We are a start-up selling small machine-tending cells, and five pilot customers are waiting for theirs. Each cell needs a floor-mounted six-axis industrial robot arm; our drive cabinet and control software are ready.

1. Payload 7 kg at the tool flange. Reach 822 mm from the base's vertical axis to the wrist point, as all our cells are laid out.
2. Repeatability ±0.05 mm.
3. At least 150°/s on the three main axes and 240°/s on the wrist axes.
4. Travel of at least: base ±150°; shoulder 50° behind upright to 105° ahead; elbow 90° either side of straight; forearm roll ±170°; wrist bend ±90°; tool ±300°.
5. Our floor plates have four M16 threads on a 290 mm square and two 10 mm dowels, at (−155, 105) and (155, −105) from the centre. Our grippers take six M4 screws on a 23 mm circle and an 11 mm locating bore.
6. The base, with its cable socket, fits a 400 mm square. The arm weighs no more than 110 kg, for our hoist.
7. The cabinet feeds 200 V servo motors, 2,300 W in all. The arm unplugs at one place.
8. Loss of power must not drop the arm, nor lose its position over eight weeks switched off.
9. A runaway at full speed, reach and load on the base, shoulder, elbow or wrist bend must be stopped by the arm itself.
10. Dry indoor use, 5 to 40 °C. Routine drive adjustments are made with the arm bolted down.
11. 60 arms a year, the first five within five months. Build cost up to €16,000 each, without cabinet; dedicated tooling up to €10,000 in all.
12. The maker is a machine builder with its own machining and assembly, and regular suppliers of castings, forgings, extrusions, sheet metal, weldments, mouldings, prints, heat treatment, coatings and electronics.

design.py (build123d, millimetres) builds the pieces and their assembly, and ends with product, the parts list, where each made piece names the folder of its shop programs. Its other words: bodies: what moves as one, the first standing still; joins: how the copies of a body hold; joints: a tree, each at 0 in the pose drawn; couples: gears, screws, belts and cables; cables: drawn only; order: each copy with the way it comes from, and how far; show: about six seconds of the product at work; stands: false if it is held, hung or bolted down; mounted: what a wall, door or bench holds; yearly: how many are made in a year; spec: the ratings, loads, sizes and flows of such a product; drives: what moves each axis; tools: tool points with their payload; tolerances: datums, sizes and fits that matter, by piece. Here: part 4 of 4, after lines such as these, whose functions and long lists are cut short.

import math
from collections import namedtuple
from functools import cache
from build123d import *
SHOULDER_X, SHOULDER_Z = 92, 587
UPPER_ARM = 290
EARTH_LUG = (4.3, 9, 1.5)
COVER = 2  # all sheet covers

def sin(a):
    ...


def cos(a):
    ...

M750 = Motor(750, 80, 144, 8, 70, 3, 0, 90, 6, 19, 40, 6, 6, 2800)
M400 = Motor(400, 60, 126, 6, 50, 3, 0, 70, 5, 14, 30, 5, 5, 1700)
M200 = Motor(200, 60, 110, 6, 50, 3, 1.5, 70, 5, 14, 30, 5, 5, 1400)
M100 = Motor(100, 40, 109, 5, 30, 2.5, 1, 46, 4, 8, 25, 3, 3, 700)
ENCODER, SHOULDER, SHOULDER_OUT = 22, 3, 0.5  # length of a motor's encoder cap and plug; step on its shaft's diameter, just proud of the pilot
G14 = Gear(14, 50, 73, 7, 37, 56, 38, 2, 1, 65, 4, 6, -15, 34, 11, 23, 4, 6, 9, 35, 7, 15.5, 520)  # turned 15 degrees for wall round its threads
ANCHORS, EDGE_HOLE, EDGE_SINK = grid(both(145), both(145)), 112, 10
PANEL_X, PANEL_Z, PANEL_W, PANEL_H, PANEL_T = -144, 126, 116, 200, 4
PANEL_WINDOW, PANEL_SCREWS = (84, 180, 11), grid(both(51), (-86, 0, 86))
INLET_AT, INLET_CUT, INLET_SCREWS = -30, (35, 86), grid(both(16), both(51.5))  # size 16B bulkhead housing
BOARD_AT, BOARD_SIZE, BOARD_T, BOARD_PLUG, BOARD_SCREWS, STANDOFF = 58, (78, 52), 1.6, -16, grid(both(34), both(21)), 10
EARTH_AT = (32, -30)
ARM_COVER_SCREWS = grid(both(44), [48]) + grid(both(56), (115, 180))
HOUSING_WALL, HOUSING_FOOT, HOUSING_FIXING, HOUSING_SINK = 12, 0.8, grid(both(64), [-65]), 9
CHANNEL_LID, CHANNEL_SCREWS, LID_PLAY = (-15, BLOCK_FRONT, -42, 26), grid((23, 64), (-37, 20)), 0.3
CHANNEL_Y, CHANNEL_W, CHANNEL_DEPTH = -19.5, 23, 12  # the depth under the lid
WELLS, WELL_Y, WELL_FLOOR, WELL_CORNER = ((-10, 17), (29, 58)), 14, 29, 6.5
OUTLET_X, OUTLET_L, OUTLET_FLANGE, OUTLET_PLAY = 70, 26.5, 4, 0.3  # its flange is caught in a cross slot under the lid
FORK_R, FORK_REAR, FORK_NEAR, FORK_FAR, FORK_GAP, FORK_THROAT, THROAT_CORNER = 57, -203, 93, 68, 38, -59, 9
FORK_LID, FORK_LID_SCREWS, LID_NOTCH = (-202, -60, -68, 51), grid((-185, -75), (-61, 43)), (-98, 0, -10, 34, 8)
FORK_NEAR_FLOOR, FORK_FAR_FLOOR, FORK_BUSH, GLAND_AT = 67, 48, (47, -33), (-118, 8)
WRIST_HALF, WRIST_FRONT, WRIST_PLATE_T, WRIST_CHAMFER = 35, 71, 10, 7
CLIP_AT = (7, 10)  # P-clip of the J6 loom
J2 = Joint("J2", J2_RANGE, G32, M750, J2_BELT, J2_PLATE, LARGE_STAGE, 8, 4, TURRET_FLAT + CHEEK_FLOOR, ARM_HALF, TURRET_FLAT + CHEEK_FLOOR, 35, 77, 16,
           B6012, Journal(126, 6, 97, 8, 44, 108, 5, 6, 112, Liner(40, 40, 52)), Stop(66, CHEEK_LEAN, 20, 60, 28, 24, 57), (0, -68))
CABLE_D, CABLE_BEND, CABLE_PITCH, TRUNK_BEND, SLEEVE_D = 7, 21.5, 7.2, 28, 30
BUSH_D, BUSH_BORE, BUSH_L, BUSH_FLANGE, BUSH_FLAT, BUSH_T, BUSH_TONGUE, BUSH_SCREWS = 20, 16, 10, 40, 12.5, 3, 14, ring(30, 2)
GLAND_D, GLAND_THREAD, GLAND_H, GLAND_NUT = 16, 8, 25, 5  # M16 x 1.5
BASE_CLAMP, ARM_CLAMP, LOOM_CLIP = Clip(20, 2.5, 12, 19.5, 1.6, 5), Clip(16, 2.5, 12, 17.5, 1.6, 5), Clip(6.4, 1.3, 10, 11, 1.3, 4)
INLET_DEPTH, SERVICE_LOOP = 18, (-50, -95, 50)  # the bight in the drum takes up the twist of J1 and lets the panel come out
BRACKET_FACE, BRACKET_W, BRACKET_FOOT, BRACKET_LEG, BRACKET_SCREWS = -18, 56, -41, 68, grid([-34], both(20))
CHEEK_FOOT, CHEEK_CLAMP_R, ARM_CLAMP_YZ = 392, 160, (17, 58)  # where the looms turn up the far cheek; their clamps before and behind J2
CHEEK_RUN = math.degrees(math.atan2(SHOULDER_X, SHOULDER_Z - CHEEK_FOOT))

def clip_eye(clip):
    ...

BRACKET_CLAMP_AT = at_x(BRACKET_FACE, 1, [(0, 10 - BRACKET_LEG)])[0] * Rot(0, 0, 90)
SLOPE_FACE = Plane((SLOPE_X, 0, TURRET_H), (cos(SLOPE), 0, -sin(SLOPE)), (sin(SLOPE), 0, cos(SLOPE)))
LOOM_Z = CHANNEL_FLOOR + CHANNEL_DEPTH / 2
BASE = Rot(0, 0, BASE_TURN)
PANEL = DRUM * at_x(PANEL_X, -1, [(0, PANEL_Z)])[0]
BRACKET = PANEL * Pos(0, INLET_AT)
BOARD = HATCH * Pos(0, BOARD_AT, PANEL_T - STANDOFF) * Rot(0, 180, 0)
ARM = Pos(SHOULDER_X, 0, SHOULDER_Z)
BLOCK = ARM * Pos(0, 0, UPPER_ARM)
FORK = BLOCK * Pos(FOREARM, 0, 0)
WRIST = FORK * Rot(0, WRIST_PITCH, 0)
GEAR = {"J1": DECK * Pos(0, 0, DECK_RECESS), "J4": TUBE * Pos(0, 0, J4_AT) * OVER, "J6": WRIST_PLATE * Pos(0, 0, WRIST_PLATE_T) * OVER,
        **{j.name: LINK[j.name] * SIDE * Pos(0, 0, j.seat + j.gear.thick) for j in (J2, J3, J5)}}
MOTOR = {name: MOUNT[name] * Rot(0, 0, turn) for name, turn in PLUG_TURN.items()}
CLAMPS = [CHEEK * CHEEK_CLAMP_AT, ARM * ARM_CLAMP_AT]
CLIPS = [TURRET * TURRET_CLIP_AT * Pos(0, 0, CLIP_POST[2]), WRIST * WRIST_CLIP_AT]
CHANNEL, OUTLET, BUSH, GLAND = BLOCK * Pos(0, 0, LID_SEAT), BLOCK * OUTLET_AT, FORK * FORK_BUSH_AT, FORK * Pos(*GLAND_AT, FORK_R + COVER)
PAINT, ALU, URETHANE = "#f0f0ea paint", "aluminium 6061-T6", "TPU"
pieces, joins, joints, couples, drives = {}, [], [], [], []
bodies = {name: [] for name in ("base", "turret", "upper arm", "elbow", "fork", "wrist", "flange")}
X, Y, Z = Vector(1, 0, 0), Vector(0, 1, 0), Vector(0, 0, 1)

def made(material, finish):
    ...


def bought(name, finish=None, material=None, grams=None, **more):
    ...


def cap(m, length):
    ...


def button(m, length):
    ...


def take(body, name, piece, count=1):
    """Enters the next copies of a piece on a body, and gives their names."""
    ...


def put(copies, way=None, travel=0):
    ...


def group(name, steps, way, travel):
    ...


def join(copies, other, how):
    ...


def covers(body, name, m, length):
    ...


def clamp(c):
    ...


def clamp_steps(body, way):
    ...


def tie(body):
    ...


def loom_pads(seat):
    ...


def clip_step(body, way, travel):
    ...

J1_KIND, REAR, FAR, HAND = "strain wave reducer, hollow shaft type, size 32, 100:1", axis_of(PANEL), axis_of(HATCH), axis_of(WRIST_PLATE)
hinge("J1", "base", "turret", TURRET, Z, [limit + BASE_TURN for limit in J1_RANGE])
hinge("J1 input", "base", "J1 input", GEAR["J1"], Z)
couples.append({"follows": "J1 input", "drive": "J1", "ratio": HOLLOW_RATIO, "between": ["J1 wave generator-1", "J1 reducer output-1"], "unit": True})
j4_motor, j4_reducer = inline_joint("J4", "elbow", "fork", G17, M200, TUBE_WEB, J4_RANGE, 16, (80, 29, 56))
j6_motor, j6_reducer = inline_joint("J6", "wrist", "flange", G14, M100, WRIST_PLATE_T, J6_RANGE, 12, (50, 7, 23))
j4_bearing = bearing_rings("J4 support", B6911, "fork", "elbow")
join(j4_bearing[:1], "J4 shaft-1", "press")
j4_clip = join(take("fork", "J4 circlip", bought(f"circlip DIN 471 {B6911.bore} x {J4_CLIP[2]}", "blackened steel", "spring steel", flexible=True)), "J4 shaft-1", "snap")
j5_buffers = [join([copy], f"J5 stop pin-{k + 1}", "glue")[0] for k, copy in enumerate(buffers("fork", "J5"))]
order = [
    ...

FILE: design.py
    *j6_reducer,
    *group("fork lid", [put(take("fork", "Fork lid", made("aluminium 5052-H32", PAINT))),
                        put(take("fork", "Cable gland", bought(f"GLAND M{GLAND_D}", "grey plastic")), Z, 15),
                        put(take("fork", "Gland nut", bought(f"gland lock nut M{GLAND_D} x 1.5", "grey plastic", "PA6",
                                                             threads=[{"male": False, "d": GLAND_D, "pitch": 1.5, "from": [0, 0, GLAND_NUT], "to": [0, 0, 0]}])), -Z, 15)], Z, 15),
    put(take("fork", "Fork lid screw", button(4, 8), len(FORK_LID_SCREWS)), Z, 15),
    clip_step("wrist", Plane(WRIST).z_dir, 15),
    put(take("wrist", "Clip screw", button(4, 8)), Plane(WRIST).z_dir, 15),
    {"put": join(tie("fork"), "Cable bush-1", "tie"), "in_place": "tied"},
    put(loom_pads("Elbow block-1"), Z, 20),
    put(take("elbow", "Loom outlet", made("PA12", "black plastic")), Z, 20),
    *group("channel lid", [put(take("elbow", "Channel lid", made("aluminium 5052-H32", PAINT))), put(loom_pads("Channel lid-1"), -Z, 10)], Z, 15),
    put(take("elbow", "Channel lid screw", button(4, 8), len(CHANNEL_SCREWS)), Z, 15),
    {"put": join(tie("elbow"), "Loom outlet-1", "tie"), "in_place": "tied"},
    *clamp_steps("turret", Y), *clamp_steps("upper arm", -X),
    *group("panel", [
        put(take("base", "Connector panel", made("mild steel S235", "zinc steel"))),
        put(take("base", "Connector", bought("heavy-duty modular connector, size 16B bulkhead housing, 42 power contacts 250 V 10 A, 2 x 20 screened signal contacts",
                                             "grey paint", "aluminium", 260)), REAR, 30),
        put(take("base", "Connector screw", cap(4, 8), 4), REAR, 35),
        put(take("base", "Earth lug", bought("ring terminal M4", "tin", "copper")), -REAR, 10),
        put(take("base", "Earth lock washer", bought("toothed lock washer DIN 6798 A 4.3", "zinc steel", "spring steel")), -REAR, 10),
        put(take("base", "Earth screw", cap(4, 6)), -REAR, 10),
        put(take("base", "Harness bracket", made("mild steel S235", "zinc steel")), -REAR, 20),
        put(take("base", "Bracket screw", cap(4, 8), len(BRACKET_SCREWS)), -REAR, 80),
        put(take("base", "Harness clamp", clamp(BASE_CLAMP)), Plane(PANEL).x_dir, 30),
        put(take("base", "Harness clamp screw", cap(BASE_CLAMP.screw, 8)), Plane(PANEL).x_dir, 30)], REAR, 90),
    put(take("base", "Panel screw", button(4, 10), len(PANEL_SCREWS)), REAR, 20),
    *group("service panel", [
        put(take("base", "Service panel", made("mild steel S235", "zinc steel"))),
        put(join(take("base", "Standoff", bought(f"STANDOFF M3x{STANDOFF}"), 4), "Service panel-1", "press"), FAR, 15),
        put(take("base", "Battery board", made("FR4", "green")), -FAR, 10),
        put(take("base", "Board screw", button(3, 6), 4), -FAR, 10)], FAR, 40),
    put(take("base", "Panel screw", button(4, 10), len(PANEL_SCREWS)), FAR, 20),
    put(take("turret", "Turret lid", made("aluminium 5052-H32", PAINT)), X, 240),
    put(take("turret", "Lid screw", button(4, 8), 2), Z, 15),
    put(take("turret", "Lid screw", button(4, 8)), SLOPE_FACE.z_dir, 15),
    put(take("upper arm", "Arm cover", made("aluminium 5052-H32", PAINT)), -X, 50),
    put(take("upper arm", "Arm cover screw", button(4, 8), len(ARM_COVER_SCREWS)), -X, 50),
    *covers("turret", "Shoulder cover", 5, 10),
    *[step for way in (-Y, Y) for step in (put(take("upper arm", "Elbow housing", made(ALU, PAINT)), way, 40),
                                           put(take("upper arm", "Housing screw", cap(4, 30), len(HOUSING_FIXING)), way, 50))],
    *covers("upper arm", "Elbow cover", 4, 40),
    *covers("fork", "Fork cover", 4, 8),
]


# ---------------------------------------------------------------- harness
# The cabinet (left out) takes 220 V, 2.5 kVA through its breaker. Everything enters by the connector on the drum.
# Through its power module, 10 A a contact:
#   motors: one amplifier each, 200 V three-phase, with overload trip; J1, J2 4.4 A, J3 2.5 A, J4 1.6 A, J5, J6 0.85 A;
#           the amplifiers hold the peaks to the reducers' ratings, 9 A at most
#   earth: one core to each motor's frame, which earths the link that it is screwed to; one lead to the panel and drum
#   brakes: 24 V, 0.3 A each, from the amplifiers' brake outputs; they close when the two-channel stop relay cuts the drives
# Through its two screened signal modules:
#   encoders: 5 V, 0.1 A each, and one data pair to each amplifier
#   encoder backup: 3.6 V, under 1 mA, from the battery board to the connector, where it joins the six battery pairs
# One loom runs to each motor's plug: four ETFE cores of 0.5 mm2 (1.3 across) and two of 0.25 mm2 for the brake, laid round a screened
# three-pair encoder cable (3.2 across), in a torsion-rated PUR jacket of 0.6. Each screen is bonded to its module and to the motor's plug.
# The looms are held on both sides of each joint, and laid without twist at the middle of its range. The stop buttons are on the cabinet and the pendant.
def run(body, frame, corners, radius=CABLE_BEND):
    """The points of straight runs that are joined by bends."""
    corners = [(frame * Pos(*c)).position for c in corners]
    ways = [(b - a).normalized() for a, b in zip(corners, corners[1:])]
    points = [(corners[0], ways[0])]
    for corner, before, after in zip(corners[1:], ways, ways[1:]):
        half = math.radians(before.get_angle(after)) / 2
        inward = (after - before).normalized() * radius * (1 / math.cos(half) - 1)
        points += [(corner - before * radius * math.tan(half), before), (corner + inward, (before + after).normalized()), (corner + after * radius * math.tan(half), after)]
    points.append((corners[-1], ways[-1]))
    return [[body, at, way] for (at, way), (last, _) in zip(points, [(None, None), *points]) if last is None or (at - last).length > 1]


def in_bundle(trunk, count, side, place):
    """One of so many looms that lie round a trunk. Place 0 ends on the given side, and leaves there."""
    r, last, points = CABLE_PITCH / (2 * sin(180 / count)), trunk[-1][2], []
    out = Vector(side).normalized().rotate(Axis((0, 0, 0), last), 360 * place / count)
    for body, at, way in reversed(trunk):
        if last.get_angle(way) > 0.01:
            out = out.rotate(Axis((0, 0, 0), last.cross(way)), last.get_angle(way))
        points.insert(0, [body, at + r * out, way])
        last = way
    return points


def local(frame, place):
    return tuple((frame.inverse() * place).position)


def plug(name, m, frame=Pos()):
    """The middle of the outer face of a motor's plug."""
    return local(frame, MOTOR[name] * Pos(0, m.side / 2, ENCODER / 2 - m.length - 1))


def eye(frame, place, clip):
    return local(frame, place * Pos(0, 0, clip_eye(clip)))


def low_run(share):
    """From the bight in the drum to the J1 axis."""
    x, y, z = SERVICE_LOOP
    return x * (1 - share), y * (1 - share), z


def up_cheek(r, y):
    """On the line from the far cheek's window to J2, so far before the axis."""
    return SHOULDER_X - r * sin(CHEEK_RUN), y, SHOULDER_Z - r * cos(CHEEK_RUN)


def trunks():
    """The runs of six, five, four and three looms, each with the side on which one leaves."""
    (_, y, z), (loop_x, loop_y, loop_z) = eye(BASE, BRACKET * BRACKET_CLAMP_AT, BASE_CLAMP), SERVICE_LOOP
    cheek_y, (arm_x, arm_y, arm_z) = J2.floor + clip_eye(ARM_CLAMP), eye(ARM, CLAMPS[1], ARM_CLAMP)
    trunk = lambda body, frame, *corners: run(body, frame, corners, TRUNK_BEND)
    return [(trunk("base", BASE, (PANEL_X - INSERT_Z, y, z), (loop_x, y, z), (loop_x, loop_y, z), SERVICE_LOOP, low_run(0.3)), 6, (BASE * Pos(-loop_y, loop_x)).position),
            (trunk("base", BASE, low_run(0.7), low_run(1), (0, 0, 150)) + trunk("turret", Pos(), (0, 0, 240), (0, 0, 260)), 5, -X),
            (trunk("turret", Pos(), (0, 0, 300), (0, 0, 332), (0, 57, 332), (0, 57, 386), (0, cheek_y, CHEEK_FOOT),
                   up_cheek(110, cheek_y), up_cheek(60, 114), up_cheek(0, 114), up_cheek(0, 82))
             + trunk("upper arm", ARM, (0, 50, 0), (0, arm_y, 0), (arm_x, arm_y, 44), (arm_x, arm_y, arm_z + 7)), 4, -X),
            (trunk("upper arm", ARM, (arm_x, arm_y, 80), (arm_x, arm_y, 92), (16, 104, 172), (-42, 106, 215), (-42, 106, 262), (0, 106, UPPER_ARM), (0, 72, UPPER_ARM))
             + trunk("elbow", BLOCK, (0, 52, 0), (0, 44, 0)), 3, Z)]


def shared_way(axis):
    """A motor's loom, as far as it lies with others."""
    return [point for trunk, place in zip(trunks(), LOOM_PLACES[axis]) for point in in_bundle(*trunk, place)]


def branch(way, body, frame, straight, *corners):
    """Goes on from the end of a way: so far straight, and then round the corners."""
    _, at, heading = way[-1]
    return way + run(body, frame, [local(frame, Pos(at)), local(frame, Pos(at + straight * heading)), *corners])[1:]


def loom(axis):
    """From the connector to a motor's plug."""
    way = shared_way(axis)
    if axis == 1:
        x, y, z = plug("J1", M750, BASE)
        return branch(way, "base", BASE, 5, (x - 16, y, z), (x, y, z))
    if axis == 2:
        (x, y, z), level = plug("J2", M750), eye(Pos(), CLIPS[0], LOOM_CLIP)[2]
        return branch(way, "turret", Pos(), 10, (-11, 0, 292), (-11, 0, level), (-62, 0, level), (-62, 20, z + 23), (x, y, z + 23), (x, y, z))
    if axis == 3:
        x, y, z = plug("J3", M400, ARM)
        return branch(way, "upper arm", ARM, 6, (-6, 19, 95), (x - 6, y, z - 10), (x - 6, y, z))
    lane = CHANNEL_Y + LANES[axis] * CABLE_PITCH
    rise = (WELLS[0][1] - CABLE_BEND, lane, LOOM_Z)
    if axis == 4:
        x, y, z = plug("J4", M200, BLOCK)
        return branch(way, "elbow", BLOCK, 18, rise, (x, lane, LOOM_Z), (x, y - 6, z))
    out = lane + CABLE_PITCH / 2
    way = branch(way, "elbow", BLOCK, 23 - 8 * LANES[axis], rise, (50, lane, LOOM_Z), (64, out, LOOM_Z), (OUTLET_X + OUTLET_L, out, LOOM_Z))
    way += in_bundle(elbow_loop(), 2, Plane(BUSH).x_dir, axis - 5)[1:]
    if axis == 5:
        x, y, z = plug("J5", M100, FORK)
        return branch(way, "fork", FORK, 62, (-162, y + 2, z + 23), (x, y, z + 23), (x, y, z))
    way = branch(way, "fork", FORK, 69, (-156, 44, 28), (*GLAND_AT, 28), (*GLAND_AT, FORK_R + COVER + GLAND_H))
    (x, y, z), level = plug("J6", M100, WRIST), WRIST_HALF + clip_eye(LOOM_CLIP)
    return way + wrist_loop() + run("wrist", WRIST, [(20, CLIP_AT[1], level), (-8, CLIP_AT[1], level), (x, y, z)])


def elbow_loop():
    """Slack for J4: over the top, down the far side of the tube and forward to the fork. It stays 95 ahead of J3, clear of the upper arm."""
    return [[body, (BLOCK * Pos(*at)).position, Vector(way).normalized()] for body, at, way in (
        ("elbow", (OUTLET_X + OUTLET_L, CHANNEL_Y, LOOM_Z), (1, 0, 0)), ("elbow", (128, -2, 93), (0.2, 1, 1)),
        ("elbow", (136, 64, 97), (0.1, 1, -0.6)), ("elbow", (136, 108, 38), (-0.1, 0.1, -1)),
        ("elbow", (134, 92, -24), (0.3, -0.6, -0.7)), ("fork", (178, 54, -38), (1, -0.4, 0.1)), ("fork", local(BLOCK, BUSH * Pos(0, 0, BUSH_T + BUSH_TONGUE)), (1, 0, 0)))]


def wrist_loop():
    """Slack for J5: an arch over the fork's nose."""
    return [[body, (FORK * Pos(*at)).position, Vector(way).normalized()] for body, at, way in (
        ("fork", (-96, 30, 150), (1, 0.3, 0.4)), ("fork", (-18, 52, 134), (1, 0.1, -0.45)), ("fork", (44, 42, 106), (1, -0.2, -0.65)),
        ("wrist", (78, 24, 56), (0.15, -0.3, -1)), ("wrist", (67, 13, 23), (-1, -0.2, -0.65)))]


def lead(d, finish, *points):
    return {"d": d, "finish": finish, "through": list(points)}


# Free lengths: 0.52 m or more for 170 degrees each way at J1, 0.28 m for 90 at J2, 0.45 m for 105 at J3; the cores are rated 360 degrees a metre.
# Each loom's place in the bundles that it runs in, and its lane in the elbow's channel:
LOOM_PLACES, LANES = {1: [0], 2: [3, 0], 3: [4, 1, 0], 4: [2, 4, 3, 0], 5: [5, 2, 1, 1], 6: [1, 3, 2, 2]}, {4: 1, 5: -1, 6: 0}
INSERT_Z, BOARD_END = PANEL_T - INLET_DEPTH, local(BASE, BOARD * Pos(0, BOARD_PLUG, BOARD_T))
cables = [
    *[lead(CABLE_D, "black rubber", *loom(axis)) for axis in range(1, 7)],
    lead(4, "red plastic", *run("base", BASE, [BOARD_END, (0, 105, BOARD_END[2]), (-15, 100, 90), (-45, 70, 90),
                                               (-70, 10, 165), (-105, 10, 150), (PANEL_X - INSERT_Z, 10, 150)], 14)),
    lead(3, "green plastic", *run("base", PANEL, [(EARTH_AT[0], EARTH_AT[1] - 4, -EARTH_LUG[2]), (EARTH_AT[0], EARTH_AT[1] - 10, -34), (12, INLET_AT - 30, -34), (12, INLET_AT - 30, INSERT_Z)], 10)),
    lead(SLEEVE_D, "#9a9fae fabric", *elbow_loop()),
    lead(SLEEVE_D, "#9a9fae fabric", ["fork", (GLAND * Pos(0, 0, GLAND_H)).position, Z], *wrist_loop()),
]

product = {
    "name": "Six-axis industrial robot arm, 7 kg, 822 mm",
    "yearly": 60,
    "pieces": pieces,
    "bodies": bodies,
    "joins": joins,
    "joints": joints,
    "couples": couples,
    "drives": drives,
    "tools": [{"on": "J6 reducer output-1", "at": (GEAR["J6"] * Pos(0, 0, -G14.length)).position, "payload_kg": 7}],
    "cables": cables,
    "order": order,
    "tolerances": {"together": [["J2 journal", "Cable cheek"], ["J3 journal", "Upper arm"]]},  # their dowel holes are reamed through both, on the built joint
    "show": [{"move": {"J1": -50, "J2": 45, "J3": -15, "J5": 29}, "seconds": 1.4},
             {"move": {"J2": 65, "J3": -25, "J5": 19, "J6": 180}, "seconds": 0.8},
             {"move": {"J1": 30, "J2": -25, "J3": -30, "J4": 90, "J5": -70}, "seconds": 1.4},
             {"move": {"J1": 125, "J2": 55, "J3": -20, "J4": 0, "J5": 24, "J6": -180}, "seconds": 1.4},
             {"move": {"J1": 0, "J2": 0, "J3": 0, "J5": 0, "J6": 0}, "seconds": 1.4}],
    "stands": False,
    "mounted": ["Base plate-1", *[f"Anchor bolt-{k + 1}" for k in range(len(ANCHORS))]],
    "spec": {"grams": 85000, "volts": 200, "watts": 2300, "loads": [{"on": "J6 reducer output-1", "newtons": 69}]},
}
